We make teaching robots and sell them through school suppliers. Our dealers need a mecanum wheel robot car kit for school contests. Pupils aged about 11 to 15 build it, then drive it by radio. In one two-minute run it drops two tokens, pushes loose pieces into a gap in a bridge, and crosses that bridge between rails 200 mm apart. It must move in any direction without turning.

It is a middle-priced product. Teachers want the drive train and the electronics visible, because the car is also a lesson. It works indoors on flat mats, and pupils will hit walls and put cells in backwards.

We have a prototype shop with sheet cutting, machining and printing, and an assembly and soldering room. Regular suppliers do plastics, rubber, castings, sheet metal, turned parts, springs, finishing and circuit boards.

| Item | Target or limit |
|---|---|
| Volume | 5,000 kits a year |
| Size, tokens hung | 320 × 190 × 130 mm at most |
| Mass, ready to run | 900 g at most |
| Supply | 6 V nominal, from cells that any shop sells |
| Speed, unloaded | 0.6 m/s at least |
| Tokens | one at the nose, one at the tail, up to 20 g each, dropped separately |
| Loose pieces | up to 100 g, 100 mm wide, 30 mm high |
| Load at the front | 10 N steady; 100 N brief knock on one front corner |
| Joints in the mat | steps up to 1.5 mm |
| Drive output, both sides | 5.4 mm round with two flats 3.7 mm apart, to fit the schools' stock of wheels |
| Build by pupils | 75 minutes at most, hand tools |
| Misuse | reversed cells or a foreign lead do no damage; 8 kV contact discharge at the sockets (IEC 61000-4-2) |

## Design

## What the contest asks of the car

I size for the 900 g limit. I take 1 m/s² as a lively start, which needs 0.9 N. A 100 g piece sliding at a friction of 0.5 adds 0.5 N. Shared by four wheels of 32.25 mm radius, that is 1.4 / 4 × 0.03225 = 0.011 N·m each.

The hardest load is the wall knock: 100 N on one fork tip, 62 mm off the centre line.

## Arranging the car

| Choice | Taken | Rejected | Why |
|---|---|---|---|
| Frame | flat plates on brass standoffs | one moulded tub | a tub needs a large tool for 5,000 a year and hides the works |
| Gearmotors | lengthwise, motors toward the middle | across the car | two 66 mm units end to end take 132 mm; 113 mm lies between the wheels |
| Cells | box on a top deck | box between the lower decks | the box is at least 62 mm wide; the motor mounts leave 41 mm |
| Token release | electromagnets | servo and hook | a servo adds a linkage to build and adjust at each end |
| Gearmotor | own moulded unit | bought unit | pupils see coloured gears in a clear case; the common shaft keeps a bought unit as a fallback |

The motors set the wheelbase. Each reaches 54.8 mm from its axle, so 118 mm leaves 8.4 mm between their tails. The track is 142 mm.

The main deck stands on 40 mm posts over the gearmotors and driver board. The battery deck stands on 30 mm posts above it, which leaves room for the ribbon's loop. The price is that the cells ride about 105 mm above the floor.

## Gearing for 200 rpm

A 130-size motor turns at 9,600 rpm on 6 V. The train is 26/8 × 36/9 × 27/18 × 32/13 = 48 to 1, which gives 200 rpm and 0.68 m/s. Each of the three spur pairs has 45 teeth in all, so they share two axes 11.17 mm apart. One is the output shaft, on which the idler runs loose; the other is a 1.5 mm steel pin.

| At each wheel | Needed or carried | Available |
|---|---|---|
| Torque | 0.011 N·m | 0.025 running, 0.078 stalled |
| Output teeth, stalled | 9.75 N / (2.45 × 0.5 × 0.3) = 27 MPa | damp nylon yields near 40 MPa, acetal near 65 |
| Shaft, car on two stalled wheels | √((4.4 × 25.7 + 2.4 × 32.3)² + (2.4 × 25.7)²) / 10 mm³ = 20 MPa | the sharp step at the flats may double it, still within acetal's 65 |
| Outer plain bearing, same case | (17 N from the wheel + 8 N from the teeth) / (5.4 × 1.9) = 2.4 MPa | under acetal's 7 MPa or so |

One stalled wheel pushes with 0.078 / 0.03225 = 2.4 N, and its 45° rollers push as hard along the axle. With all four stalled the cells sag. I estimate 0.04 N·m each then, or 5 N in all, still ten times what a loose piece needs.

The 0.078 N·m must be measured before release. By its speed and its 1.5 A when stalled, the motor could give 6 × 1.5 / 1,005 × 48 = 0.43 N·m before gear losses. A wheel held fast would then load the teeth to as much as 146 MPa, and the drivers' current limit would have to come down.

Nylon meshes with acetal in three of the four stages. The idler and second gear are both nylon, so that stage depends on its grease.

## Rollers without angled slides

Nine rollers stand at 45° in each wheel. Their sockets would need angled slides in a one-piece hub, so I split the hub into two halves that pull straight from the mould. Each 2 mm pin is pressed 2.3 mm into the outer half and stands there by itself while its roller is slid on. Flared pockets in the inner half gather the free ends. The wheels come in two hands, which costs a second pair of hub tools.

A moulded coupling joins each wheel to the flats of its shaft. One long screw draws the wheel on and reaches 6.7 mm into the shaft.

The axles must stay square. Two tabs under each aluminium mount stand in deck slots with 0.15 mm of play over 21.4 mm, or 0.4°.

## A fork that meets walls

The fork's mouth is 117 mm wide. Its underside runs 3 mm over the floor, and its low screw heads leave just under 2 mm. Ordinary 2.4 mm heads would leave 0.65 mm and catch on the mat's joints.

In the wall knock the outer fork post carries 100/4 + 100 × 62 × 39/3380 = 97 N. In a 3 mm lower deck I estimate about 100 MPa beside it, against about 110 MPa for cast acrylic in bending. That margin is thin, and cracked acrylic can cut a pupil. The lower deck is therefore 4 mm thick, which brings the stress to 100 × (3/4)² = 56 MPa; the other plates are 3 mm. The fork hangs on 10 mm posts.

## Letting go of the tokens

A 20 g token weighs 0.2 N. A flat 15 mm magnet taking 0.25 W should hold 1 N through the 0.1 mm coat on the token's steel keeper. Switched off, it should keep only 0.004 N, while a 5 g token weighs 0.05 N. Both magnet forces are estimates to be tested.

Two pegs on each token take sideways knocks. The nose token falls inside the fork's pocket, 3.5 mm clear of its rear edge.

## Power that survives pupils

Four AA cells give 6 V. The wiring is sized for about 3.5 A with all motors stalled. MOSFETs carry that current, and the slide switches only turn them on. The same MOSFETs block a wholly reversed set. A single reversed cell would still leave 3 × 1.5 − 1.5 = 3 V, and the others would charge it until it could leak or burst. Ribs beside each plus button therefore stand 2 mm out from the wall and the button only 1.1 mm, so a cell's flat end stops 0.9 mm short of it; whether every make's nub still reaches is to be tested. The box's USB-A socket stays dead until the car's own lead bridges two of its pins. Suppressor diodes guard the data pair of the programming socket and the signal pin of the USB-A socket. A barrel jack would take an adapter of higher voltage and need a suppressor diode of its own, so the power lead is soldered to the controller and clamped there by a steel strap, though a torn lead then needs a soldering iron.

A boost converter holds 5 V for the radio and magnets while stalled motors drag the cells down, so a jam should not drop a token.

A ten-way ribbon runs through a window in the main deck to the driver board. Three cores carry 6 V, three ground and four signals. The power lead hangs along the left side. The magnet leads pass through the front slot and the rear window.

## What each piece is made of

| Pieces | Material | Process | What it asks of the shape |
|---|---|---|---|
| Three decks, fork | acrylic | laser cutting | flat, with all holes through |
| Motor mounts | aluminium 6061-T6 | laser cutting, milling, tapping | 5 mm plate |
| Gear case halves | clear PC | moulding | parted on the motor's axis |
| Crown gear, output shaft | acetal | moulding | shaft bored from both ends |
| Other gears, couplings, roller cores | PA6 | moulding | room for growth in damp air |
| Hubs, trim rings, battery box, release cases, tokens | ABS | moulding | drafted walls |
| Treads; motor straps | TPE; TPU | moulding | treads moulded onto their cores |
| Roller pins | stainless steel 304 | cut wire | chamfered ends |
| Keepers | steel DC01 | stamping, powder coating | the coat is the magnetic gap |
| Three boards | FR4 | etching, soldering | screwed to posts or bosses |

I buy the motors, gear pins, magnets, standoffs, screws, nuts, cells, contacts, switches, connectors, power lead and its strap, radio module, gyro, buzzer and foam tape.

## Factory first, then the classroom

The factory builds the gearmotors, wheels, boards, battery box, release modules and tokens. Pupils then:

1. bolt the gearmotors to their mounts and screw these to the lower deck;
2. fit the posts, fork and driver board, and plug in the motors and the ribbon's lower end;
3. fit the main deck, release modules and controller, and plug in the ribbon's upper end and the magnets;
4. add the battery deck and box, and plug in the power lead;
5. fit the wheels so that the top rollers form an X, then hang the tokens.

To change cells, one screw comes out and the lid slides 2 mm and lifts. A wheel comes off with one screw.

## Check against the brief

| Target | Verdict |
|---|---|
| 5,000 a year | not shown: plates need no tools, but the assembly hours for 20,000 gearmotors and 180,000 rollers a year are to be worked out |
| 320 × 190 × 130 mm | met: 288 × 171 × 114, which leaves 14 mm to each rail of the bridge |
| 900 g | estimated at 830 g; to be weighed |
| 6 V from common cells | met: four AA |
| 0.6 m/s | not shown: 0.68 without drag, and only 0.6 at 5.3 V; to be measured, and geared less far down if it falls short |
| Movement in any direction | four separately driven wheels with rollers in an X, and a gyro to hold the heading; how straight it runs is to be tested; a radio module takes the commands, but the pupil's hand controller isn't in the model yet and must be chosen |
| Two 20 g tokens | separate magnets; hold and release to be tested |
| Loose pieces | met: 117 mm mouth, 37 mm under the nose token, push as above |
| 10 N steady | met: 9.7 N on one fork post if it all acts on one tip, about 6 MPa in the lower deck, against some 10 MPa for acrylic under lasting load |
| 100 N knock | to be tested; estimated at 56 MPa in the lower deck, about half of what it bears |
| 1.5 mm steps | not shown: 1.95 mm under the screw heads, but cast sheet can run 0.7 mm over in the fork and 0.8 mm in the lower deck; no margin with the rear wheels on a second step. Fork posts of 8 mm, with shorter screws that don't meet inside them, must raise the fork |
| Drive output | met on both sides: 5.4 mm round, flats 3.7 mm apart |
| 75 minutes | to be tested with pupils |
| Middle price | not costed |
| Misuse and static | to be tested: a single reversed cell stops 0.9 mm short of its contact, and there is no barrel jack for a foreign adapter; a wholly reversed set, foreign USB leads and static on the USB signal pins are guarded against, but the supply pins still need suppressors |

Three more weaknesses remain. Switching off, or flat cells, drops both tokens. The drives have no encoders. A gyro on the controller lets it trim the wheels' speeds and hold the heading, at the cost of a chip and its tuning, but the car can still drift sideways and the pupil must steer it back. The gear cases have no seals.

The open tests, sums and changes above hold up release. So does the gyro's correction, which has to be tuned on the mat, since the car must travel without turning.

design.py (build123d, millimetres) builds the pieces and their assembly, and ends with product, the parts list, where each made piece names the folder of its shop programs. Its other words: bodies: what moves as one, the first standing still; joins: how the copies of a body hold; joints: a tree, each at 0 in the pose drawn; stops: copies that meet at the end of a range; couples: gears, screws, belts and cables; rolls: how it runs on the floor; cables: drawn only; order: each copy with the way it comes from, and how far; show: about six seconds of the product at work; along: threaded on before the wire is fixed; yearly: how many are made in a year; spec: the ratings, loads, sizes and flows of such a product; drives: what moves each axis; tools: tool points with their payload. Part 1 of 2:

FILE: design.py
"""Mecanum competition car: three acrylic decks, four TT gearmotors, a pushing fork and two release magnets."""
import math
from functools import cache

from build123d import *


# ---- Chassis. The nose points to -x, the left side to -y.
WHEEL_R, WHEELBASE, TRACK = 32.25, 118, 142
WHEEL_TURN = 3
PLATE, LOWER_PLATE = 3, 4  # the lower deck takes the fork's knocks
M3_HOLE, M25_HOLE = 3.3, 2.8
HEX_AF = 4.7
DECK_POST, FORK_POST, BATTERY_POST, BOARD_POST, DRIVER_POST = 40, 10, 30, 12, 25
AXLE_OVER_DECK = 12.2  # the corners of the gearmotors' lower nuts clear the deck
LOWER_TOP = WHEEL_R - AXLE_OVER_DECK
LOWER_Z = LOWER_TOP - LOWER_PLATE
FORK_Z = LOWER_Z - FORK_POST - PLATE
MAIN_Z = LOWER_TOP + DECK_POST
MAIN_TOP = MAIN_Z + PLATE
BATTERY_Z = MAIN_TOP + BATTERY_POST
BATTERY_TOP = BATTERY_Z + PLATE
BOARD = 1.6
CONTROLLER_X, CONTROLLER_Z = -35.7, MAIN_TOP + BOARD_POST
DRIVER_Z = LOWER_TOP + DRIVER_POST
BOX_X, TAPE = 49.3, 0.5  # foam tape holds the battery box
BOX_Z = BATTERY_TOP + TAPE


def corners(dx, dy, x=0):
    return [(x + sx * dx, sy * dy) for sx in (-1, 1) for sy in (-1, 1)]


CORNERS = corners(1, 1)
CORNER_NAMES = ["front left", "front right", "rear left", "rear right"]
DECK_POSTS = [(-77.8, -40), (-77.8, 0), (-77.8, 40), (79, -32.7), (59.5, 0), (79, 32.7)]
FORK_POSTS = [(-90.4, 26 * (k - 1.5)) for k in range(4)]
BATTERY_POSTS = corners(34.8, 22.7, BOX_X)
CONTROLLER_SIZE, CONTROLLER_HOLES = (69, 59.5), (31.5, 26.7)
BOARD_POSTS = corners(*CONTROLLER_HOLES, CONTROLLER_X)
DRIVER_SIZE, DRIVER_POSTS = (58, 44), corners(25, 18.5)

# Half outlines of the plates, from the nose to the tail
WAIST = [(-28, 46), (-18.5, 35.7), (18.5, 35.7), (28, 46)]
MAIN_OUTLINE = [(-130.5, 19), (-106, 30), (-86.5, 46), *WAIST, (83.5, 45.5), (92.5, 30), (115, 19)]
LOWER_OUTLINE = [(-97.5, 31), (-102.5, 46), *WAIST, (83.5, 46), (89, 36)]
FORK_OUTLINE = [(-98, 31), (-111.2, 67.5), (-122, 68), (-132, 66), (-137, 58.5), (-149.5, 58.5), (-153.3, 62), (-152.5, 66),
                (-145, 72), (-120, 80.5), (-104, 81.5), (-83.5, 45)]
FORK_SEAM, FORK_SEAM_ENDS = 0.3, (FORK_OUTLINE[0][0], FORK_OUTLINE[-1][0])  # the seam between its arms is an engraved line
BATTERY_OUTLINE = [(-36.3, 13.5), (-39.3, 16.5), (-39.3, 33.5), (-32.8, 40), (-13, 40), (-10, 37), (10, 37), (13, 40),
                   (32.8, 40), (39.3, 33.5), (39.3, 16.5), (36.3, 13.5)]
PLATE_CORNER = 1
LEAD_SLOT = (-58.7, 6.5, 38)  # x, width and length of the slot for the nose magnet's lead
RIBBON_WINDOW = (40.5, 23, 35)

# ---- Gearmotor: the output axis is z, from the inner face outward; x points to the motor
GEARBOX_Y = 25.7
CASE_H, CASE_W, CASE_WALL, CASE_CORNER = 22.4, 18.6, 1.2, 4.5
CASE_NOSE, CASE_END = -11.2, 27.5
MOTOR_Z = 8.8  # the case parts in the plane of the motor's axis
BOLT_X, BOLT_PITCH, BOLT_HOLE = 20.5, 17.5, 3.3
BOLTS = [(BOLT_X, s * BOLT_PITCH / 2) for s in (-1, 1)]
CASE_SCREWS = [(24.5, s * 5.7) for s in (-1, 1)]
CASE_SCREW_Z, CASE_SPIGOT = 16.6, 2.2  # the spigots enter before the gear pin does
MOTOR_D, MOTOR_FLATS, CAN_L, CAP_L, MOTOR_BOSS, CAP_BOSS = 20, 15, 20, 5, 6, 10
MOTOR_END = CASE_END + CAN_L + CAP_L
MOTOR_SHAFT, MOTOR_SHAFT_L, MOTOR_PLAY = 2, 9.5, 0.2
MOTOR_BOSS_PLAY = 0.05  # the seat of the motor's nose sets the pinion's depth in the crown
MOTOR_TAB = (CAN_L + 2.5, 8.2, -8)  # behind the motor's face, across, and from its axis
COLLAR_L, CHEEK_W = 10.5, 13
CRADLE_W = 2 * MOTOR_Z
HOOK_X, HOOK = 35, (2, 6, 1.1)
STRAP_W, STRAP_T, STRAP_START, STRAP_CORNER, STRAP_EYE = 12, 1, HOOK_X - 4.5, 2.5, 15
STRAP_STRETCH = 0.45  # drawn so far into its hooks, it holds the motor home with about 10 N
SHAFT_D, SHAFT_FLATS, SHAFT_OUT, SHAFT_PILOT = 5.4, 3.7, 9, 1.9
SHAFT_PLAY, BEARING_L, BEARING_BOSS = 0.2, 2.8, 1  # plain bearings, greased
MODULE, PRESSURE_ANGLE, BACKLASH = 0.5, 20, 0.08
# Teeth and profile shift: 26/8 x 36/9 x 27/18 x 32/13 = 48 to 1
PINION, CROWN_TEETH = (8, 0.5), 26
CROWN_PINION, IDLER_WHEEL = (9, 0.45), (36, -0.45)
IDLER_PINION, SECOND_WHEEL = (18, 0), (27, 0)
SECOND_PINION, OUTPUT_WHEEL = (13, 0.3), (32, -0.3)
PIN_X = MODULE * (CROWN_PINION[0] + IDLER_WHEEL[0]) / 2 - 0.08  # closer, since the gears part by their bores' play under load
GEAR_PIN, GEAR_PIN_L, GEAR_PIN_Z, GEAR_BORE = 1.5, 15.8, 2.3, 1.62  # the pin is a needle roller to DIN 5402
GEAR_PIN_END_PLAY = 0.3  # between the floors of its two sockets
GEAR_PIN_SEAT = 1.53  # a close fit: the pin's free end leans 0.3 at most, and the outer case gathers it from 0.5
PINION_X, PINION_L = 17, 4.5
CROWN_Z = (4.6, 6, 7.05, 10.3)  # underside, foot and top of the crown teeth, top of the pinion
IDLER_Z = (7.5, 9.8, 13.9)
SECOND_Z = (10.4, 11.9, 13.6, 16.7)
OUTPUT_Z = (14.05, 16.5, 17.25)
END_PLAY = 0.12
CROWN_TOOTH = ((6.3, 0.96, 0.43), (7, 1.51, 0.33))  # radius, and width at foot and top, at both ends of a tooth
CROWN_D, CROWN_GAP = 2 * CROWN_TOOTH[-1][0] + 0.1, 0.3  # its rim runs so far from the idler's boss, which is scalloped for it
CROWN_SEAT, CROWN_RING = CROWN_Z[0] - 0.02, (6.4, 8.4)  # the crown runs on a thrust ring, so that it neither sinks nor tips
IDLER_BOSS, IDLER_PILOT, IDLER_PILOT_PLAY = 7.9, 0.8, 0.2  # the boss enters the idler and centres it until the shaft is in
MOUNT = (14, 5, AXLE_OVER_DECK + CASE_H / 2)
MOUNT_HOLE, MOUNT_SCREW_PITCH, MOUNT_THREAD, MOUNT_DRILL = 3.2, 8.4, 7, 9
# Two tabs under each mount stand in slots of the deck and hold the axle square within half a degree
MOUNT_TAB_X, MOUNT_TAB, MOUNT_FOOT, MOUNT_TAB_PLAY, MOUNT_SLOT_R = 9.6, (2.2, 2.5), 2.5, 0.15, 0.4
MOUNTS = corners(WHEELBASE / 2 - BOLT_X, GEARBOX_Y - MOUNT[1] / 2)
MOUNT_SCREWS = [(x + s * MOUNT_SCREW_PITCH / 2, y) for x, y in MOUNTS for s in (-1, 1)]

# ---- Wheel: the axle is z, from the wheel's middle outward; the first roller lies on x
ROLLERS, ROLLER_CIRCLE, ROLLER_ANGLE = 9, 26.4, 45
ROLLER_R, TREAD_END_R, TREAD_HALF = WHEEL_R - ROLLER_CIRCLE, 4.45, 13
CORE_D, CORE_BORE, COLLAR_D, COLLAR_T, NECK_D = 6, 2.2, 7.6, 1.2, 4.2
ROLLER_END_PLAY = 0.7  # between the lugs, as moulded: the nylon core grows in room air
COLLAR_GROOVE = (0.3, 0.5, 0.3)  # from the tread, wide, deep
ROLLER_PIN, ROLLER_PIN_L, ROLLER_PIN_CHAMFER = 2, 34.4, 0.2
LUG_IN, LUG_T = 15.1, 2.9  # along the roller, from its middle
# Each pin is pressed to the floor of a keyhole in the outer hub, and ends short of the floor of a flared pocket in the inner hub
PIN_FLOOR = LUG_IN + 2.3
PIN_PRESS, PIN_THROAT, PIN_PLAY, PIN_FLARE = 0.05, 1.8, 0.1, 0.5
HUB_HALF, FLANGE_T, FLANGE_LOW = 14.6, 1.3, 7.5
DRUM_R, DRUM_WALL = 19.5, 1.8
DISH_R, RING_R, RING_BORE_R, RING_SEAT, WEB = 18.4, 17, 12.75, 11.1, 1.6
FLOOR_Z, FLOOR_R = 9.3, 10
# One tooth of the flange, radial and tangential: valley, shoulder, tip, and the crown of the lug
TOOTH_VALLEY, TOOTH_SHOULDER, TOOTH_TIP, TOOTH_LOBE = (25.3, -2.5), (27.4, 3.3), (29, 10.7), (27.1, 14.6)
HUB_SCREW_R, HUB_SCREW_Z, HUB_SPIGOT = 14.6, 3, 1.2
RING_PEG_R, RING_PEG = 14.9, 2
COUPLING_D, COUPLING_AF, COUPLING_STEP, COUPLING_TOP, WHEEL_SCREW_Z = 8.5, 7, -0.3, 6, 7.6
SHAFT_END = GEARBOX_Y + CASE_W + SHAFT_OUT - TRACK / 2

# ---- Release modules: z = 0 on the lid; x points away from the car
RELEASE_X = (-108.5, 92.3)
RELEASE_SIZE, RELEASE_WALL, RELEASE_LID = (42, 20, 8), 1.3, 1.3
RELEASE_HEAD, RELEASE_STEP, RELEASE_CORNER = 22.4, -5, 2  # it is wider from the step outward
RELEASE_DIMPLES, RELEASE_DIMPLE = [(0, 0), *corners(18, 6.5)], (3, 0.2)
RELEASE_TAPE, RELEASE_TAPE_Y = (30, 5, 0.5), 6.5  # two strips hold each module to the deck
RELEASE_Z = MAIN_Z - RELEASE_TAPE[2]
TAB_X, TAB_SLOT, TAB_PLAY = 4.25, (2.2, 6), 0.6  # two tabs locate it in the deck's slots, the narrowest that the laser cuts
# A flat magnet P15/5 whose coil takes only 0.25 W at 5 V, so that it stays cool in ABS
MAGNET_X, MAGNET_D, MAGNET_H, MAGNET_THREAD = 11.8, 15, 5, 4.5
MAGNET_PROUD, MAGNET_SCREW_Z = 0.3, -2.2
RELEASE_LEAD, LEAD_NOTCH = (-11, 10, -5), (2.6, 1.3)
# The keeper bridges both poles. Through its coat, in mm, the magnet holds 1 N and leaves 0.004 N when off
KEEPER, KEEPER_CORNER, KEEPER_COAT, KEEPER_PLAY = (8, 16, 1), 2, 0.1, 0.5
TOKEN_TOP = RELEASE_Z - RELEASE_SIZE[2] - MAGNET_PROUD
# Two tapered pegs on each token enter the module's floor inboard of the magnet: they take sideways knocks, and turned
# round they keep the keeper off its poles
TOKEN_PEGS, TOKEN_PEG, TOKEN_PEG_H, TOKEN_PEG_DRAFT, TOKEN_PEG_PLAY = [(-7.6, s * 6.6) for s in (-1, 1)], 2.2, 1.8, 6, 0.3
PACK, PACK_X, PACK_BEVEL = (28.5, 24, 14.2), -115.8, 3
CAPSULE_R, CAPSULE_WALL = 7, 1.6  # the tail's token
CAPSULE_DROP = CAPSULE_R + 0.4
CAPSULE = [(-12, 2.5), (-11, 4.2), (0, 4.2), (2.5, 7), (15, 7), (21, 4), (23, 4), (24, 5.3), (28.5, 5.3), (30.5, 3.5)]

# ---- Battery box: z = 0 under its floor
BOX, BOX_WALL, BOX_CORNER, LID_T = (62, 75.5, 17.5), 1.3, 2, 1.5
TRAY_H = BOX[2] - LID_T
CELL_D, CELL_L, CELL_PITCH = 14.3, 50.3, 14.7  # four AA cells
CELL_XS = [CELL_PITCH * (k - 1.5) for k in range(4)]
CELL_Z = BOX_WALL + CELL_D / 2
BAY_Y, FAR_Y = -17.6, BOX[1] / 2 - BOX_WALL - 0.15  # the faces that the contacts stand against
CONTACT_W, CONTACT_H, CONTACT_T, CONTACT_SLOT, BUTTON = 10, 9, 0.4, 1, 0.7
CONTACT_Z, CONTACT_GROOVE, CONTACT_PRESS = CELL_Z - CONTACT_H / 2, 3, 0.06
# Two ribs beside each plus button stop a reversed cell's flat end 0.9 short of it; their places are from the cell's axis and the wall
CELL_RIB, CELL_RIB_AT, CELL_RIB_H = (2.5, 0.9), (4.35, 1.55), 7.5
SPRING_L = FAR_Y - BAY_Y - CELL_L - 2 * CONTACT_T - BUTTON + 0.2  # a cone spring, 8 free and 1 solid, drawn into the cell
LID_SCREW, LID_SCREW_Z = (0, -21.3), 15.3
LID_HOOK_Z, LID_HOOK_W, LID_SLIDE = 13.3, 3, 2
LID_RIB, LID_RIB_Y, LID_RIB_PLAY = (1, 44, 1.3), 9, 0.1
# A nose on each guide rib clicks into a notch of the tray's wall, which gives way: about 9 N opens the lid
DETENT, DETENT_FLAT, DETENT_RAMP = 0.3, 0.4, 30
LID_WINDOW = (LID_HOOK_W + 0.4, LID_HOOK_Z - 0.3, LID_HOOK_Z + 1.2)
USB_X, BOX_SWITCH_X, PORT_Z = -14.7, 17.6, 8.5
SWITCH_TRAVEL = 3.4
SWITCH_BOARD, SWITCH_BOARD_Y, SWITCH_BOARD_Z = (56, 15), -28.6, 12.2
SWITCH_BOARD_HOLES, SWITCH_BOARD_HOLE, SWITCH_BOARD_NOTCH = [(-25.2, 4), (25.2, 4)], 2, (7.4, 4.5)
BOX_SWITCH_PINS, USB_PINS = -3.5, 5.3  # their rows on the switch board
BOX_SWITCH_BODY, PORT_PROUD = (12.7, 6.5, 7), 0.2  # switch and socket stand so far beyond the board's edge
USB_SHELL, USB_LEG, USB_LEG_HOLE = (13.1, 14), (6.57, -2.71), 2.3  # its legs stand so far from the middle of its pins
BOX_WIRE_PADS = [(-7.5, 4.6), (5.7, 4.9)]  # plus and minus, in the open between the switch and the socket
USB_PLUG = (14, 14.5, 7.2)

# ---- Parts on the boards, in each board's own coordinates
RADIO_AT, BUZZER_AT, BUTTON_AT = (0.3, 17.3), (-13.3, -10), (-17, -25)
USB_C_AT, GYRO_AT, MAIN_SWITCH_AT = (1.4, -30), (3, -8), (17.9, -7)
LEAD_D, LEAD_AT, LEAD_CLAMP = 3.2, (18.4, -24), (9, 4, 0.6)  # the power lead, and the strap that clamps it to the controller
RIBBON_TOP_AT, RIBBON_LOW_AT = (36, 0), (4, 0)  # the sockets' mouths
MAGNET_SOCKETS = [(-30.6, -17.2), (32, 20.5)]
MOTOR_SOCKETS = corners(11.6, DRIVER_SIZE[1] / 2)
RIBBON_PITCH = 2.5
PLUG_GRIP = 0.04  # by so much a socket springs open round its plug
BOARD_HOLE, SWITCH_PITCH, SWITCH_PIN = 2.7, 4.7, 1.5
DRAFT, LEAST_DRAFT, LEAD_IN = 0.7, 0.55, 0.3

LOW = (Align.CENTER, Align.CENTER, Align.MIN)


def level(z):
    return Plane.XY.offset(z)


def turned(point, degrees):
    c, s = math.cos(math.radians(degrees)), math.sin(math.radians(degrees))
    return (point[0] * c - point[1] * s, point[0] * s + point[1] * c)


def slant(height):
    """What a drafted wall leans over that height."""
    return height * math.tan(math.radians(DRAFT))


def profile(points, plane=Plane.XZ):
    with BuildSketch(plane) as sketch:
        with BuildLine():
            Polyline(*points, close=True)
        make_face()
    return sketch.sketch


def discs(places, d, z):
    with BuildSketch(level(z)) as sketch:
        with Locations(*places):
            Circle(d / 2)
    return sketch.sketch


def pads(places, w, h, z, r=0):
    with BuildSketch(level(z)) as sketch:
        with Locations(*places):
            RectangleRounded(w, h, r) if r else Rectangle(w, h)
    return sketch.sketch


def hex_outline(flats, z):
    with BuildSketch(level(z)) as sketch:
        RegularPolygon(flats / 2, 6, major_radius=False)
    return sketch.sketch


def drafted(sketch, height, angle=DRAFT):
    """A prism on a level sketch, upward or downward, that narrows away from it."""
    way = (0, 0, math.copysign(1, height))
    with BuildPart() as prism:
        for face in sketch.faces():
            with BuildPart() as column:
                extrude(face, abs(height), dir=way)
                draft(column.faces().filter_by(Plane.XY, reverse=True), Plane(face.center(), z_dir=way), angle)
    return prism.part


def mouths(places, d, z, way):
    """The lead-in chamfers of holes that run from z upward (1) or downward (-1)."""
    return drafted(discs(places, d + 2 * LEAD_IN, z), way * 1.5 * LEAD_IN, 45)


def end_face(part, end):
    """The lowest (0) or the highest (-1) level face."""
    return part.faces().filter_by(Plane.XY).sort_by(Axis.Z)[end]


def double_d(d, flats, plane):
    """A circle with two flats, which face the plane's y."""
    with BuildSketch(plane) as sketch:
        Circle(d / 2)
        Rectangle(d + 1, flats, mode=Mode.INTERSECT)
    return sketch.sketch


def across(x, z=0):
    """A plane square to x, with y across and z up."""
    return Plane((x, 0, z), x_dir=(0, 1, 0), z_dir=(1, 0, 0))


# ================================================================ Plates
def plate_outline(half):
    with BuildSketch() as sketch:
        with BuildLine():
            Polyline(*[(x, -y) for x, y in half], *half[::-1], close=True)
        make_face()
        fillet(sketch.vertices(), PLATE_CORNER)
    return sketch.sketch


def make_lower_deck():
    with BuildPart() as deck:
        extrude(plate_outline(LOWER_OUTLINE), LOWER_PLATE, dir=(0, 0, 1))
        with Locations(*DECK_POSTS, *FORK_POSTS, *MOUNT_SCREWS):
            Hole(M3_HOLE / 2)
        with Locations(*DRIVER_POSTS):
            Hole(M25_HOLE / 2)
        slots = [(x + s * MOUNT_TAB_X, y) for x, y in MOUNTS for s in (-1, 1)]
        extrude(pads(slots, MOUNT_TAB[0] + 2 * MOUNT_SLOT_R, MOUNT[1] + MOUNT_TAB_PLAY, 0, MOUNT_SLOT_R), LOWER_PLATE, mode=Mode.SUBTRACT)
    return deck.part


def make_main_deck():
    with BuildPart() as deck:
        extrude(plate_outline(MAIN_OUTLINE), PLATE, dir=(0, 0, 1))
        with Locations(*DECK_POSTS, *BATTERY_POSTS):
            Hole(M3_HOLE / 2)
        with Locations(*BOARD_POSTS):
            Hole(M25_HOLE / 2)
        for x, width, length in (LEAD_SLOT, RIBBON_WINDOW):
            extrude(pads([(x, 0)], width, length, 0, 2), PLATE, mode=Mode.SUBTRACT)
        extrude(pads([(x + s * TAB_X, 0) for x in RELEASE_X for s in (-1, 1)], *TAB_SLOT, 0, 0.3), PLATE, mode=Mode.SUBTRACT)
    return deck.part


def make_battery_deck():
    with BuildPart() as deck:
        extrude(plate_outline(BATTERY_OUTLINE), PLATE, dir=(0, 0, 1))
        with Locations(*[(x - BOX_X, y) for x, y in BATTERY_POSTS]):
            Hole(M3_HOLE / 2)
    return deck.part


def make_fork():
    with BuildPart() as fork:
        extrude(plate_outline(FORK_OUTLINE), PLATE, dir=(0, 0, 1))
        with Locations(*FORK_POSTS):
            Hole(M3_HOLE / 2)
        front, back = FORK_SEAM_ENDS
        extrude(pads([((front + back) / 2, 0)], back - front, FORK_SEAM, PLATE), -FORK_SEAM, mode=Mode.SUBTRACT)
    return fork.part


def mount_outline(stock=0):
    """The mount seen along the axle; stock: what is left between the tabs to be milled."""
    inner, outer = [MOUNT_TAB_X + s * MOUNT_TAB[0] / 2 for s in (-1, 1)]
    half = [(inner - stock, -stock), (inner - stock, -MOUNT_TAB[1]), (outer, -MOUNT_TAB[1]), (outer, MOUNT_FOOT),
            (MOUNT[0] / 2, MOUNT_FOOT + 1), (MOUNT[0] / 2, MOUNT[2])]
    return half + [(-x, z) for x, z in half[::-1]]


def make_motor_mount():
    with BuildPart() as mount:
        extrude(profile(mount_outline()), MOUNT[1] / 2, both=True)
        with BuildSketch(Plane.XZ):
            with Locations(*[(0, AXLE_OVER_DECK + y) for _, y in BOLTS]):
                Circle(MOUNT_HOLE / 2)
        extrude(amount=MOUNT[1], both=True, mode=Mode.SUBTRACT)
        extrude(discs([(s * MOUNT_SCREW_PITCH / 2, 0) for s in (-1, 1)], 3, 0), MOUNT_THREAD, mode=Mode.SUBTRACT)  # M3
        extrude(discs([(s * MOUNT_SCREW_PITCH / 2, 0) for s in (-1, 1)], 2.5, 0), MOUNT_DRILL, mode=Mode.SUBTRACT)
    return mount.part


# ================================================================ Gearmotor
def gear_outline(gear, z):
    """Involute spur teeth; the first stands on x."""
    teeth, shift = gear
    angle, pitch_r = math.radians(PRESSURE_ANGLE), MODULE * teeth / 2
    base_r, root_r = pitch_r * math.cos(angle), pitch_r - MODULE * (1.25 - shift)
    tip_r = pitch_r + MODULE * (shift + (0.8 if teeth < 10 else 1))  # the smallest pinions are cropped
    half_tooth = (MODULE * (math.pi / 2 + 2 * shift * math.tan(angle)) - BACKLASH / 2) / (2 * pitch_r)

    def flank(r, k, side):
        roll = math.acos(min(1, base_r / r))
        half = half_tooth + math.tan(angle) - angle - math.tan(roll) + roll
        return turned((r, 0), 360 * k / teeth + side * math.degrees(half))

    start_r = max(base_r, root_r) if base_r > root_r + 0.1 else root_r
    radii = (start_r, (start_r + tip_r) / 2, tip_r)
    with BuildSketch(level(z)) as sketch:
        with BuildLine():
            for k in range(teeth):
                for side in (-1, 1):
                    ThreePointArc(*[flank(r, k, side) for r in radii])
                    if start_r > root_r:
                        Line(flank(root_r, k, side), flank(start_r, k, side))
                Line(flank(tip_r, k, -1), flank(tip_r, k, 1))
                Line(flank(root_r, k, 1), flank(root_r, k + 1, -1))
        make_face()
    return sketch.sketch


def make_pinion():
    with BuildPart() as pinion:
        extrude(gear_outline(PINION, 0), PINION_L, dir=(0, 0, 1))
        Hole((MOTOR_SHAFT - 0.09) / 2)  # pressed on the knurl of the motor's shaft
    return pinion.part


def make_crown_gear():
    under, foot, top, end = CROWN_Z
    with BuildPart() as tooth:
        loft([profile([(-root / 2, foot), (root / 2, foot), (tip / 2, top), (-tip / 2, top)], across(r)) for r, root, tip in CROWN_TOOTH])
    with BuildPart() as gear:
        extrude(discs([(0, 0)], CROWN_D, under), foot - under)
        with PolarLocations(0, CROWN_TEETH):
            add(tooth.part)
        extrude(gear_outline(CROWN_PINION, foot), end - foot, dir=(0, 0, 1))
        Hole(GEAR_BORE / 2)
        chamfer(end_face(gear, 0).inner_wires().edges(), LEAD_IN)
    return gear.part


def make_idler_gear():
    under, step, end = IDLER_Z
    with BuildPart() as gear:
        extrude(gear_outline(IDLER_WHEEL, under), step - under, dir=(0, 0, 1))
        extrude(gear_outline(IDLER_PINION, step), end - step, dir=(0, 0, 1))
        Hole((SHAFT_D + 0.15) / 2)
        extrude(discs([(0, 0)], IDLER_BOSS + IDLER_PILOT_PLAY, under), IDLER_PILOT, mode=Mode.SUBTRACT)
        chamfer(end_face(gear, 0).inner_wires().edges() + end_face(gear, -1).inner_wires().edges(), LEAD_IN)
    return gear.part


def make_second_gear():
    hub, under, step, end = SECOND_Z
    with BuildPart() as gear:
        extrude(discs([(0, 0)], 4.2, hub), under - hub)
        extrude(gear_outline(SECOND_WHEEL, under), step - under, dir=(0, 0, 1))
        extrude(gear_outline(SECOND_PINION, step), end - step, dir=(0, 0, 1))
        Hole(GEAR_BORE / 2)
        chamfer(end_face(gear, 0).inner_wires().edges(), LEAD_IN)
    return gear.part


def make_output_shaft():
    """The standard TT shaft, 5.4 with flats of 3.7 at both ends, in one with its gear."""
    under, top, collar = OUTPUT_Z
    with BuildPart() as shaft:
        extrude(discs([(0, 0)], SHAFT_D, -BEARING_BOSS), CASE_W + 2 * BEARING_BOSS)
        extrude(double_d(SHAFT_D, SHAFT_FLATS, level(-SHAFT_OUT)), CASE_W + 2 * SHAFT_OUT)
        extrude(gear_outline(OUTPUT_WHEEL, under), top - under, dir=(0, 0, 1))
        extrude(discs([(0, 0)], 7.5, top), collar - top)
        chamfer(end_face(shaft, 0).edges() + end_face(shaft, -1).edges(), LEAD_IN)
        for end, way in ((-SHAFT_OUT, 1), (CASE_W + SHAFT_OUT, -1)):
            add(drafted(discs([(0, 0)], SHAFT_PILOT, end), way * (CASE_W / 2 + SHAFT_OUT), LEAST_DRAFT), mode=Mode.SUBTRACT)
    return shaft.part


def case_outline(inset):
    with BuildSketch(level(MOTOR_Z)) as sketch:
        with Locations(((CASE_NOSE + CASE_END) / 2, 0)):
            Rectangle(CASE_END - CASE_NOSE - 2 * inset, CASE_H - 2 * inset)
        fillet(sketch.vertices().group_by(Axis.X)[0], CASE_CORNER - inset)
    return sketch.sketch


def leaning(x, lean):
    """A plane across the motor's axis at x, tipped by the draft; lean: 1 or -1."""
    return Plane((x, 0, MOTOR_Z), z_dir=(1, 0, lean * slant(1)))


def motor_bed(way):
    with BuildPart() as bed:
        extrude(double_d(MOTOR_D + MOTOR_PLAY, MOTOR_FLATS + MOTOR_PLAY, across(CASE_END - 1, MOTOR_Z)), CAN_L + CAP_L + 2)
        split(bisect_by=leaning(CASE_END - slant(MOTOR_FLATS / 2), -way), keep=Keep.TOP)
    return bed.part


@cache
def case_half(way):
    """What both halves share: gear room, bosses and the motor's cradle. way: -1 the inner half, 1 the outer."""
    depth = CASE_W - MOTOR_Z if way > 0 else MOTOR_Z
    side = Keep.TOP if way > 0 else Keep.BOTTOM
    with BuildPart() as room:
        add(drafted(case_outline(CASE_WALL), way * (depth - CASE_WALL)))
        with BuildSketch(level(MOTOR_Z + way * depth)) as bosses:
            with Locations(*BOLTS):
                Circle(2.9)
            with Locations(*CASE_SCREWS):
                Circle(3.2)
            with Locations(*[(BOLT_X + 4, y * 1.05) for _, y in BOLTS], *[(CASE_END - 1, y) for _, y in CASE_SCREWS]):
                Rectangle(5.5, 5.5)
        add(drafted(bosses.sketch, -way * (depth + 1)), mode=Mode.SUBTRACT)
    with BuildPart() as cradle:
        extrude(double_d(CASE_H, CRADLE_W, across(CASE_END - 0.5, MOTOR_Z)), COLLAR_L + 1)
        split(bisect_by=leaning(CASE_END + COLLAR_L, way), keep=Keep.BOTTOM)
        with Locations((CASE_END, 0, MOTOR_Z)):
            Box(CAN_L + CAP_L, CHEEK_W, CRADLE_W, align=(Align.MIN, Align.CENTER, Align.CENTER))
        with Locations((HOOK_X, 0, MOTOR_Z)):
            Box(HOOK[0], HOOK[1], CRADLE_W + 2 * HOOK[2])
        split(bisect_by=level(MOTOR_Z), keep=side)
    with BuildPart() as half:
        add(drafted(case_outline(0), way * depth))
        fillet(half.faces().sort_by(Axis.Z)[-1 if way > 0 else 0].edges().sort_by(Axis.X)[:-1], 0.6)
        add(cradle.part)
        add(room.part, mode=Mode.SUBTRACT)
        add(motor_bed(way), mode=Mode.SUBTRACT)
        with BuildSketch(across(CASE_END, MOTOR_Z)):
            Circle((MOTOR_BOSS + MOTOR_BOSS_PLAY) / 2)
        extrude(amount=-1.9, mode=Mode.SUBTRACT)
        add(drafted(discs(BOLTS, BOLT_HOLE, MOTOR_Z), way * depth, LEAST_DRAFT), mode=Mode.SUBTRACT)
    return half.part


def make_inner_case():
    boss_top, relief = IDLER_Z[0] + IDLER_PILOT - END_PLAY, SHAFT_D + SHAFT_PLAY + 0.12
    with BuildSketch(level(CASE_WALL)) as boss:
        Circle(IDLER_BOSS / 2)
        with Locations((PIN_X, 0)):
            Circle(CROWN_D / 2 + CROWN_GAP, mode=Mode.SUBTRACT)
    with BuildPart() as case:
        add(case_half(-1))
        add(drafted(discs([(PIN_X, 0)], CROWN_RING[1], CASE_WALL), CROWN_SEAT - CASE_WALL))
        add(drafted(discs([(PIN_X, 0)], CROWN_RING[0], CROWN_SEAT), CASE_WALL - CROWN_SEAT), mode=Mode.SUBTRACT)
        add(drafted(discs([(PIN_X, 0)], 4, CASE_WALL), CROWN_Z[0] - END_PLAY - CASE_WALL))
        add(drafted(boss.sketch, boss_top - CASE_WALL, LEAST_DRAFT))
        Hole((SHAFT_D + SHAFT_PLAY) / 2)
        add(drafted(discs([(0, 0)], relief, boss_top), BEARING_L - boss_top, LEAST_DRAFT), mode=Mode.SUBTRACT)
        extrude(discs([(PIN_X, 0)], GEAR_PIN_SEAT, GEAR_PIN_Z), CROWN_Z[0] - GEAR_PIN_Z, mode=Mode.SUBTRACT)
        add([mouths([(0, 0)], relief, boss_top, -1), mouths([(PIN_X, 0)], GEAR_PIN_SEAT, CROWN_Z[0] - END_PLAY, -1)], mode=Mode.SUBTRACT)
        add(drafted(discs(CASE_SCREWS, 3.85, MOTOR_Z), CASE_SPIGOT, 2))  # spigots that locate the outer half
        add(drafted(discs(CASE_SCREWS, 1.75, MOTOR_Z + CASE_SPIGOT), -8, LEAST_DRAFT), mode=Mode.SUBTRACT)
    return case.part


def make_outer_case():
    with BuildPart() as case:
        add(case_half(1))
        extrude(discs([(PIN_X, 0)], 4, SECOND_Z[3] + END_PLAY), CASE_W + 0.7 - SECOND_Z[3] - END_PLAY)
        extrude(discs([(0, 0)], SHAFT_D + 2.8, CASE_W), BEARING_BOSS)
        Hole((SHAFT_D + SHAFT_PLAY) / 2)
        extrude(discs([(PIN_X, 0)], GEAR_PIN + 0.1, GEAR_PIN_Z + GEAR_PIN_L + GEAR_PIN_END_PLAY), -3, mode=Mode.SUBTRACT)
        extrude(discs(CASE_SCREWS, 4, CASE_SCREW_Z), CASE_W - CASE_SCREW_Z, mode=Mode.SUBTRACT)
        add(drafted(discs(CASE_SCREWS, 2.35, MOTOR_Z), CASE_SCREW_Z - MOTOR_Z, LEAST_DRAFT), mode=Mode.SUBTRACT)
        extrude(discs(CASE_SCREWS, 4.05, MOTOR_Z), CASE_SPIGOT + 0.15, mode=Mode.SUBTRACT)
        add([mouths([(0, 0)], SHAFT_D + SHAFT_PLAY, CASE_W - CASE_WALL, 1), mouths([(PIN_X, 0)], GEAR_PIN + 0.1, SECOND_Z[3] + END_PLAY, 1),
             mouths(CASE_SCREWS, 4.05, MOTOR_Z, 1)], mode=Mode.SUBTRACT)
    return case.part


def make_motor_strap():
    """Drawn about the motor's axis."""
    with BuildPart() as strap:
        with Locations((STRAP_START, 0, 0)):
            Box(MOTOR_END + STRAP_T - STRAP_START, STRAP_W, CRADLE_W + 2 * STRAP_T, align=(Align.MIN, Align.CENTER, Align.CENTER))
        fillet(strap.edges().filter_by(Axis.Y).group_by(Axis.X)[-1], STRAP_T)
        fillet(strap.edges().filter_by(Axis.Z).group_by(Axis.X)[0], STRAP_CORNER)
        with Locations((MOTOR_END, 0, 0)):
            Box(MOTOR_END, STRAP_W + 1, CRADLE_W, align=(Align.MAX, Align.CENTER, Align.CENTER), mode=Mode.SUBTRACT)
        with Locations((HOOK_X + 0.5 + STRAP_STRETCH, 0, 0)):
            Box(HOOK[0] + 1, HOOK[1] + 0.4, CASE_H, mode=Mode.SUBTRACT)
        with BuildSketch(across(MOTOR_END)):
            Circle(STRAP_EYE / 2)
        extrude(amount=STRAP_T)
        with BuildSketch(across(MOTOR_END)):
            Circle(CAP_BOSS / 2 + 0.1)
        extrude(amount=STRAP_T, mode=Mode.SUBTRACT)
    return strap.part


def make_motor_can():
    """The 130 motor lies along x, its front face at x = 0."""
    with BuildPart() as can:
        extrude(double_d(MOTOR_D, MOTOR_FLATS, across(0)), CAN_L)
        fillet(can.faces().sort_by(Axis.X)[0].edges(), 0.8)
        with BuildSketch(across(0)):
            Circle(MOTOR_BOSS / 2)
        extrude(amount=-1.6)
        with BuildSketch(across(1)):
            Circle(6.6)
        extrude(amount=CAN_L, mode=Mode.SUBTRACT)
        Cylinder(MOTOR_SHAFT / 2 + 0.03, 6, rotation=(0, 90, 0), mode=Mode.SUBTRACT)
    return can.part


def make_motor_cap():
    with BuildPart() as cap:
        extrude(double_d(MOTOR_D, MOTOR_FLATS, across(CAN_L)), CAP_L)
        fillet(cap.faces().sort_by(Axis.X)[-1].edges(), 0.6)
        extrude(double_d(CAP_BOSS, CAP_BOSS - 1.5, across(CAN_L + CAP_L)), 2)
        with Locations(*[(MOTOR_TAB[0], s * MOTOR_TAB[1], MOTOR_TAB[2]) for s in (-1, 1)]):
            Box(2, 0.4, 4, align=LOW)  # solder tabs
        with BuildSketch(across(CAN_L)):  # scoops on both round sides
            with Locations(*[(s * (MOTOR_D / 2 + 1), 0) for s in (-1, 1)]):
                Circle(2.5)
        extrude(amount=CAP_L, mode=Mode.SUBTRACT)
        with BuildSketch(across(CAN_L + CAP_L + 2)):  # slot and polarity dot in the bearing boss
            with Locations((0, -1.8)):
                Rectangle(4.6, 0.6)
            with Locations((0, -3.3)):
                Circle(0.4)
        extrude(amount=-0.5, mode=Mode.SUBTRACT)
        with BuildSketch(across(CAN_L)):
            Circle(MOTOR_SHAFT / 2 + 0.03)
        extrude(amount=CAP_L + 2, mode=Mode.SUBTRACT)
    return cap.part


def make_motor_rotor():
    with BuildPart() as rotor:
        with BuildSketch(across(-MOTOR_SHAFT_L)):
            Circle(MOTOR_SHAFT / 2)
        extrude(amount=MOTOR_SHAFT_L + CAN_L + CAP_L + 2.3)
        for start, length, r in ((1.1, CAN_L - 1.2, 2.2), (3, 13, 6.3)):
            with BuildSketch(across(start)):
                Circle(r)
            extrude(amount=length)
    return rotor.part


# ================================================================ Wheel
def flange_outline():
    """The star of nine lugs, seen along the axle."""
    with BuildSketch(level(FLANGE_LOW)) as sketch:
        with BuildLine():
            for k in range(ROLLERS):
                valley, shoulder, tip, lobe, end = [turned(p, 360 * k / ROLLERS) for p in (
                    TOOTH_VALLEY, TOOTH_SHOULDER, TOOTH_TIP, TOOTH_LOBE, turned(TOOTH_VALLEY, 360 / ROLLERS))]
                Polyline(valley, shoulder, tip)
                ThreePointArc(tip, lobe, end)
        make_face()
    return sketch.sketch


@cache
def hub_notch(under):
    """The wedge between one lug's face and the back of the next tooth; under: the same on the flange's inside."""
    face = (LUG_IN + LUG_T) * math.sqrt(2)  # tangential plus axial distance of the lug's outer face
    ridge = face - HUB_HALF
    foot = Vector(math.sqrt(DISH_R ** 2 - ridge ** 2), ridge, HUB_HALF)
    valley = turned(TOOTH_VALLEY, 360 / ROLLERS)
    down = Vector(*valley, face - valley[1]) - foot
    back = Vector(*turned(TOOTH_SHOULDER, 360 / ROLLERS), HUB_HALF) - foot
    if under:
        foot += Vector(-1.3, FLANGE_T - LUG_T * math.sqrt(2), -FLANGE_T)
    mouth = [(p.X, p.Y) for p in (foot, foot + Vector(26, 0, 0), foot + back * 1.8)]
    with BuildPart() as notch:
        extrude(profile(mouth, level(foot.Z)), 2 * down.length, dir=down.normalized())
    return notch.part


def on_roller(along):
    """A plane square to the first roller's axis, so far from its middle."""
    return Plane((ROLLER_CIRCLE, 0, 0), x_dir=(1, 0, 0), z_dir=(0, *turned((1, 0), ROLLER_ANGLE))).offset(along)


def under_pin(tip, above):
    """The lug seen from the side, from so far above the pin's axis down to the other hub."""
    return [turned(p, ROLLER_ANGLE) for p in ((LUG_IN - 0.3, above), (tip, above), (tip, -8), (LUG_IN - 0.3, -8))]


@cache
def pin_socket():
    """The blind keyhole of the outer hub, which grips a pin and holds it upright while its roller is slid on. The mould's core is
    stripped out through the throat, which is narrower than the pin."""
    r, tip = (ROLLER_PIN - PIN_PRESS) / 2, PIN_FLOOR
    end, _ = turned((tip, -r), ROLLER_ANGLE)
    with BuildPart() as keyhole:
        add(drafted(pads([(ROLLER_CIRCLE, end - 2.9)], PIN_THROAT + 0.08, 6, FLANGE_LOW, 0.5), HUB_HALF - FLANGE_LOW, LEAST_DRAFT))
        extrude(profile(under_pin(tip, 0), across(ROLLER_CIRCLE)), 3, both=True, mode=Mode.INTERSECT)
        with Locations(on_roller(LUG_IN)):
            Cylinder(r, tip - LUG_IN, align=LOW)
            Cone(r + 2 * ROLLER_PIN_CHAMFER, r, 2 * ROLLER_PIN_CHAMFER)
    return keyhole.part


@cache
def pin_pocket():
    """The blind pocket of the inner hub, which flares toward the outer one and gathers a pin's free end as the hub closes."""
    half, tip = (ROLLER_PIN + PIN_PLAY) / 2, PIN_FLOOR + PIN_PLAY / 2
    (_, seat), (end, _) = turned((LUG_IN, 0), ROLLER_ANGLE), turned((tip, -half), ROLLER_ANGLE)
    sections = []
    for z, flare in ((HUB_HALF, 0), (seat, 0.04), (FLANGE_LOW, PIN_FLARE / 0.7)):
        with BuildSketch(level(z)) as section:
            with Locations((ROLLER_CIRCLE, end - 3)):
                SlotOverall(6 + 2 * flare, 2 * (half + flare), rotation=90)
        sections.append(section.sketch)
    with BuildPart() as pocket:
        loft(sections, ruled=True)
        extrude(profile(under_pin(tip, half), across(ROLLER_CIRCLE)), 3, both=True, mode=Mode.INTERSECT)
    return pocket.part


@cache
def hub_half():
    """Drum, dish and toothed flange, which both halves of a right-handed wheel share."""
    bore = DRUM_R - DRUM_WALL
    with BuildPart() as roller_room:
        revolve(profile([(DRUM_R - slant(HUB_HALF - FLANGE_T), 0), (WHEEL_R + 2, 0), (WHEEL_R + 2, HUB_HALF - FLANGE_T), (DRUM_R, HUB_HALF - FLANGE_T)]), Axis.Z)
        with PolarLocations(0, ROLLERS):
            add(hub_notch(True), mode=Mode.SUBTRACT)
    with BuildPart() as hub:
        add(drafted(flange_outline(), HUB_HALF - FLANGE_LOW))
        Cone(DRUM_R - slant(HUB_HALF - FLANGE_T), DRUM_R - slant(HUB_HALF - FLANGE_T - FLANGE_LOW), FLANGE_LOW, align=LOW)
        add(roller_room.part, mode=Mode.SUBTRACT)
        with PolarLocations(0, ROLLERS):
            add(hub_notch(False), mode=Mode.SUBTRACT)
        steps = [(FLOOR_R + 0.8 * (k // 2), FLOOR_Z + (RING_SEAT - FLOOR_Z) / 3 * ((k + 1) // 2)) for k in range(6)]
        revolve(profile([(0, FLOOR_Z), *steps, (RING_R + 0.1, RING_SEAT), (RING_R + 0.15, RING_SEAT + 1.5), (DISH_R - 0.2, HUB_HALF), (0, HUB_HALF)]), Axis.Z, mode=Mode.SUBTRACT)
        revolve(profile([(0, 0), (bore, 0), (bore - slant(RING_SEAT - WEB), RING_SEAT - WEB), (FLOOR_R + 2.4, RING_SEAT - WEB), (FLOOR_R + 0.6, FLOOR_Z - WEB), (0, FLOOR_Z - WEB)]), Axis.Z, mode=Mode.SUBTRACT)
    return hub.part


def hub_bosses(d):
    """Three screw bosses, joined to the drum."""
    with BuildSketch(level(RING_SEAT - WEB + 0.2)) as sketch:
        with PolarLocations(HUB_SCREW_R, 3):
            Circle(d / 2)
            Rectangle(DRUM_R - 1.2 - HUB_SCREW_R, 1.4 if d < 6 else d - 1.5, align=(Align.MIN, Align.CENTER))
    return sketch.sketch


HUB_SCREWS = [turned((HUB_SCREW_R, 0), 120 * k) for k in range(3)]
RING_PEGS = [turned((RING_PEG_R, 0), 60 + 120 * k) for k in range(3)]


@cache
def make_outer_hub_rh():
    with BuildPart() as hub:
        add(hub_half())
        with PolarLocations(0, ROLLERS):
            add(pin_socket(), mode=Mode.SUBTRACT)
        add(drafted(hub_bosses(4.4), -(RING_SEAT - WEB + 0.2)))
        add(drafted(discs(HUB_SCREWS, 3.95, 0), -HUB_SPIGOT, 3))
        add(drafted(discs(HUB_SCREWS, 1.8, -HUB_SPIGOT), RING_SEAT - WEB + HUB_SPIGOT, LEAST_DRAFT), mode=Mode.SUBTRACT)
        add(drafted(discs([(0, 0)], 11.2, FLOOR_Z - WEB), -(FLOOR_Z - WEB)))
        add(drafted(discs([(0, 0)], 9, FLOOR_Z), 1.2, 10))
        add(drafted(hex_outline(COUPLING_AF + 0.16, 0), COUPLING_TOP), mode=Mode.SUBTRACT)
        add(drafted(hex_outline(COUPLING_AF + 0.16 + 2 * LEAD_IN, 0), 2 * LEAD_IN, 45), mode=Mode.SUBTRACT)
        with Locations((0, 0, FLOOR_Z + 1.2)):
            CounterBoreHole(2.4 / 2, 5.4 / 2, FLOOR_Z + 1.2 - WHEEL_SCREW_Z)
        extrude(discs([turned((6.9, 0), 60 * k) for k in range(6)], 1.7, FLOOR_Z), -0.5, mode=Mode.SUBTRACT)
        extrude(discs(RING_PEGS, RING_PEG, RING_SEAT), -WEB, mode=Mode.SUBTRACT)
    return hub.part


@cache
def make_inner_hub_rh():
    with BuildPart() as hub:
        add(hub_half())
        with PolarLocations(0, ROLLERS):
            add(pin_pocket(), mode=Mode.SUBTRACT)
        add(drafted(hub_bosses(7), -(RING_SEAT - WEB + 0.2)))
        add(drafted(discs(HUB_SCREWS, 4.7, RING_SEAT), -(RING_SEAT - HUB_SCREW_Z)), mode=Mode.SUBTRACT)
        extrude(discs(HUB_SCREWS, 2.4, 0), HUB_SCREW_Z, mode=Mode.SUBTRACT)
        extrude(discs(HUB_SCREWS, 4.15, 0), HUB_SPIGOT + 0.15, mode=Mode.SUBTRACT)
        add(mouths(HUB_SCREWS, 4.15, 0, 1), mode=Mode.SUBTRACT)
        add(drafted(discs([(0, 0)], COUPLING_D + 3, FLOOR_Z), 1.2, 10))
        Hole((COUPLING_D + 0.1) / 2)
    return hub.part


def make_outer_hub_lh():
    return mirror(make_outer_hub_rh(), Plane.XZ)


def make_inner_hub_lh():
    return mirror(make_inner_hub_rh(), Plane.XZ)


def make_trim_ring():
    with BuildPart() as ring:
        with BuildSketch(Plane.XZ):
            with BuildLine():
                Polyline((RING_BORE_R, 1), (RING_BORE_R, 0), (RING_R, 0), (RING_R, 1.3))
                ThreePointArc((RING_R, 1.3), (RING_R - 1.6, 1.6), (RING_BORE_R, 1))
            make_face()
        revolve(axis=Axis.Z)
        extrude(discs(RING_PEGS, RING_PEG - 0.2, 0), -WEB)  # pegs that centre it while the cement sets
        chamfer(ring.edges().group_by(Axis.Z)[0], 0.3)
    return ring.part

def make_roller_core():
    end, collar = LUG_IN - ROLLER_END_PLAY / 2, TREAD_HALF + COLLAR_T
    land, wide, deep = COLLAR_GROOVE
    groove = [(COLLAR_D / 2 - deep * (k == 1), TREAD_HALF + land + wide * k / 2) for k in range(3)]
    half = [(CORE_D / 2, TREAD_HALF), (COLLAR_D / 2, TREAD_HALF), *groove, (COLLAR_D / 2, collar), (NECK_D / 2, collar), (NECK_D / 2, end),
            (CORE_BORE / 2 + ROLLER_PIN_CHAMFER, end), (CORE_BORE / 2, end - ROLLER_PIN_CHAMFER)]
    with BuildPart() as core:
        revolve(profile(half + [(r, -z) for r, z in half[::-1]]), Axis.Z)
    return core.part


def make_roller_tread():
    """Crowned so that the nine rollers sweep a cylinder."""
    with BuildPart() as tread:
        with BuildSketch(Plane.XZ):
            with BuildLine():
                Polyline((TREAD_END_R, TREAD_HALF), (CORE_D / 2, TREAD_HALF), (CORE_D / 2, -TREAD_HALF), (TREAD_END_R, -TREAD_HALF))
                ThreePointArc((TREAD_END_R, -TREAD_HALF), (ROLLER_R, 0), (TREAD_END_R, TREAD_HALF))
            make_face()
        revolve(axis=Axis.Z)
    return tread.part


def make_roller_pin():
    with BuildPart() as pin:
        Cylinder(ROLLER_PIN / 2, ROLLER_PIN_L)
        chamfer(pin.edges().filter_by(GeomType.CIRCLE), ROLLER_PIN_CHAMFER)
    return pin.part


def make_coupling():
    """Its socket takes the TT shaft (5.4, flats 3.7), its hexagon drives the outer hub."""
    mouth = SHAFT_END - SHAFT_OUT + 1.5
    with BuildPart() as coupling:
        add(drafted(discs([(0, 0)], COUPLING_D, COUPLING_STEP), mouth - COUPLING_STEP, LEAST_DRAFT))
        add(drafted(hex_outline(COUPLING_AF, COUPLING_STEP), COUPLING_TOP - COUPLING_STEP))
        add(drafted(double_d(SHAFT_D + 0.2, SHAFT_FLATS + 0.2, level(mouth)), SHAFT_END - mouth, LEAST_DRAFT), mode=Mode.SUBTRACT)
        add(drafted(discs([(0, 0)], 4.4, COUPLING_TOP), SHAFT_END + 2 - COUPLING_TOP), mode=Mode.SUBTRACT)
        Hole(2.4 / 2)
        chamfer(end_face(coupling, 0).inner_wires().edges() + end_face(coupling, -1).outer_wire().edges(), LEAD_IN)
    return coupling.part


# ================================================================ Release modules and tokens
def octagon(w, h, cut, z):
    with BuildSketch(level(z)) as sketch:
        Rectangle(w, h)
        chamfer(sketch.vertices(), cut)
    return sketch.sketch


def release_outline(inset=0):
    """The module seen from above, at the seam under its lid."""
    end, tail, head, cut = RELEASE_SIZE[0] / 2, RELEASE_SIZE[1] / 2, RELEASE_HEAD / 2, RELEASE_CORNER
    half = [(-end, tail - cut), (cut - end, tail), (RELEASE_STEP, tail), (RELEASE_STEP + head - tail, head), (end - cut, head), (end, head - cut)]
    with BuildSketch(level(-RELEASE_LID)) as sketch:
        Polygon(*[(x, -y) for x, y in half], *half[::-1], align=None)
        if inset:
            offset(amount=-inset, kind=Kind.INTERSECTION)
    return sketch.sketch


def magnet_case_body():
    return drafted(release_outline(), RELEASE_LID - RELEASE_SIZE[2])


def make_magnet_case():
    height, sockets = RELEASE_SIZE[2], [(MAGNET_X + x, y) for x, y in TOKEN_PEGS]
    with BuildPart() as case:
        add(magnet_case_body())
        add(drafted(release_outline(RELEASE_WALL), RELEASE_WALL + RELEASE_LID - height), mode=Mode.SUBTRACT)
        add(drafted(discs(sockets, TOKEN_PEG + TOKEN_PEG_PLAY, -height), RELEASE_WALL, TOKEN_PEG_DRAFT), mode=Mode.SUBTRACT)
        extrude(discs([(MAGNET_X, 0)], MAGNET_D + 0.5, -height), RELEASE_WALL, mode=Mode.SUBTRACT)
        notch = pads([RELEASE_LEAD[:2]], LEAD_NOTCH[0] + 0.3, 2 * RELEASE_WALL + 1, -RELEASE_LID)
        add(drafted(notch, RELEASE_LEAD[2] - LEAD_NOTCH[1] / 2 + RELEASE_LID, 2), mode=Mode.SUBTRACT)
    return case.part


def make_magnet_lid():
    _, width, height = RELEASE_SIZE
    with BuildPart() as lid:
        add(drafted(release_outline(), RELEASE_LID, 20))
        extrude(release_outline(RELEASE_WALL + 0.15), 1.2, dir=(0, 0, -1))  # lip that locates the case
        extrude(release_outline(RELEASE_WALL + 1.4), 1.2, dir=(0, 0, -1), mode=Mode.SUBTRACT)
        extrude(discs(RELEASE_DIMPLES, RELEASE_DIMPLE[0], 0), -RELEASE_DIMPLE[1], mode=Mode.SUBTRACT)
        tongue = pads([(RELEASE_LEAD[0], width / 2 - 1)], LEAD_NOTCH[0], 1.8, -RELEASE_LID)  # grips the lead in its notch
        add(drafted(tongue, RELEASE_LEAD[2] + LEAD_NOTCH[1] / 2 + RELEASE_LID, 2))
        extrude(discs([(MAGNET_X, 0)], 8.4, -RELEASE_LID), RELEASE_LID - height - MAGNET_PROUD + MAGNET_H)
        with Locations((MAGNET_X, 0, 0)):
            CounterBoreHole(3.2 / 2, 6 / 2, -MAGNET_SCREW_Z)
        extrude(pads([(s * TAB_X, 0) for s in (-1, 1)], *[size - TAB_PLAY for size in TAB_SLOT], 0), RELEASE_TAPE[2] + PLATE - 0.3)
    return lid.part


def make_magnet():
    """Flat holding magnet, pole faces at z = 0, M3 in its back."""
    with BuildPart() as magnet:
        Cylinder(MAGNET_D / 2, MAGNET_H, align=LOW)
        revolve(profile([(3.2, 0), (6.5, 0), (6.5, 0.2), (3.2, 0.2)]), Axis.Z, mode=Mode.SUBTRACT)
        extrude(discs([(0, 0)], 3, MAGNET_H), -MAGNET_THREAD, mode=Mode.SUBTRACT)
    return magnet.part


def make_keeper():
    with BuildPart() as keeper:
        extrude(pads([(0, 0)], *KEEPER[:2], 0, KEEPER_CORNER), KEEPER[2])
    return keeper.part


def token_pegs(places, z):
    with BuildPart() as pegs:
        add(drafted(discs(places, TOKEN_PEG, z), TOKEN_PEG_H, TOKEN_PEG_DRAFT))
        chamfer(pegs.edges().group_by(Axis.Z)[-1], LEAD_IN)
    return pegs.part


def pack_room():
    """The pack is hollow from below."""
    length, width, height = PACK
    return drafted(pads([(0, 0)], length - 7.4, width - 4.4, -height, 1.5), height - 2.3, 1)


def make_supply_pack():
    """z = 0 at its top."""
    length, width, height = PACK
    keeper = (RELEASE_X[0] - MAGNET_X - PACK_X, 0)
    with BuildPart() as pack:
        loft([octagon(length - 5, width - 2, 1.2, -height), octagon(length, width, 2, PACK_BEVEL - height),
              octagon(length - 0.25, width - 0.25, 2, -PACK_BEVEL), octagon(length - 4, width - 3, 1.2, 0)], ruled=True)
        add(pack_room(), mode=Mode.SUBTRACT)
        add(token_pegs([(keeper[0] - x, y) for x, y in TOKEN_PEGS], 0))
        extrude(pads([keeper], KEEPER[0] + KEEPER_PLAY, KEEPER[1] + KEEPER_PLAY, 0, KEEPER_CORNER), -KEEPER[2], mode=Mode.SUBTRACT)
    return pack.part


def capsule_room():
    room = [(x, r - CAPSULE_WALL) for x, r in CAPSULE[1:-1]]
    room[0] = (room[0][0] + 0.5, room[0][1])
    with BuildPart() as part:
        revolve(profile([(room[0][0], 0), *room, (room[-1][0], 0)]), Axis.X)
    return part.part


def saddle(grown, z):
    """The outline of the capsule's keeper, which lies along x, grown by so much."""
    return pads([(0, 0)], KEEPER[1] + grown, KEEPER[0] + grown, z, KEEPER_CORNER + grown / 2)


def saddle_room():
    return drafted(saddle(-0.4, 0), CAPSULE_DROP - KEEPER[2] - CAPSULE_WALL, 1)


def capsule_half(side):
    with BuildPart() as half:
        revolve(profile([(CAPSULE[0][0], 0), *CAPSULE, (CAPSULE[-1][0], 0)]), Axis.X)
        add(capsule_room(), mode=Mode.SUBTRACT)
        split(bisect_by=Plane.XY, keep=side)
    return half.part


def make_capsule_top():
    """The capsule lies along x; its keeper sits on a saddle over x = 0."""
    inside = CAPSULE_R - CAPSULE_WALL
    with BuildPart() as half:
        add(capsule_half(Keep.TOP))
        add(drafted(saddle(2.9, 0), CAPSULE_DROP, 1))
        (peg_x, peg_y), ear = TOKEN_PEGS[1], TOKEN_PEG + 0.8
        add(drafted(pads([(peg_x, 0)], ear, 2 * peg_y + ear, 0, ear / 2 - 0.3), CAPSULE_DROP, 1))  # ears for the pegs
        add(token_pegs(TOKEN_PEGS, CAPSULE_DROP))
        add([saddle_room(), capsule_room()], mode=Mode.SUBTRACT)
        extrude(saddle(KEEPER_PLAY, CAPSULE_DROP), -KEEPER[2], mode=Mode.SUBTRACT)
        for s in (-1, 1):  # lips that locate the lower half
            lip = [(inside - 1.15, -1), (inside - 0.15, -1), (inside - 0.15, 0), (inside + 0.3, 0), (inside + 0.3, 2), (inside - 1.2, 3.9)]
            extrude(profile([(s * y, z) for y, z in lip], across(12)), 2.5, both=True)
    return half.part


def make_capsule_bottom():
    return capsule_half(Keep.BOTTOM)


# ================================================================ Battery box
BRIDGES = [(-CELL_PITCH, FAR_Y, -1), (CELL_PITCH, FAR_Y, -1), (0, BAY_Y, 1)]  # x, y and the way that they face
TERMINALS = [(CELL_XS[3], BAY_Y, 1), (CELL_XS[0], BAY_Y, 1)]  # plus behind the switch, minus behind the socket
PLUSES = [(x, y, way) for x, (y, way) in zip(CELL_XS, 2 * [(FAR_Y, -1), (BAY_Y, 1)])]  # where each cell's nub belongs
SWITCH_BOARD_SCREWS = [(-x, SWITCH_BOARD_Y + y) for x, y in SWITCH_BOARD_HOLES]  # the board lies face down
BOX_PORTS = [(USB_X, 12.8, 5.4), (BOX_SWITCH_X, 8, 4.6)]
LID_HOOKS = [(s * CELL_PITCH, FAR_Y) for s in (-1, 1)]


def detents(ys, play, depth):
    """Noses or notches at both side walls of the tray, down from its rim."""
    wall, half, slope = BOX[0] / 2 - BOX_WALL, DETENT_FLAT / 2 + play, math.tan(math.radians(DETENT_RAMP))
    foot = half + (DETENT + LID_RIB_PLAY + play) / slope
    outline = [(wall - LID_RIB_PLAY, -foot), (wall + DETENT + play, -half), (wall + DETENT + play, half), (wall - LID_RIB_PLAY, foot)]
    with BuildPart() as prisms:
        for y in ys:
            for s in (-1, 1):
                extrude(profile([(s * u, y + v) for u, v in outline], level(TRAY_H)), depth, dir=(0, 0, -1))
    return prisms.part
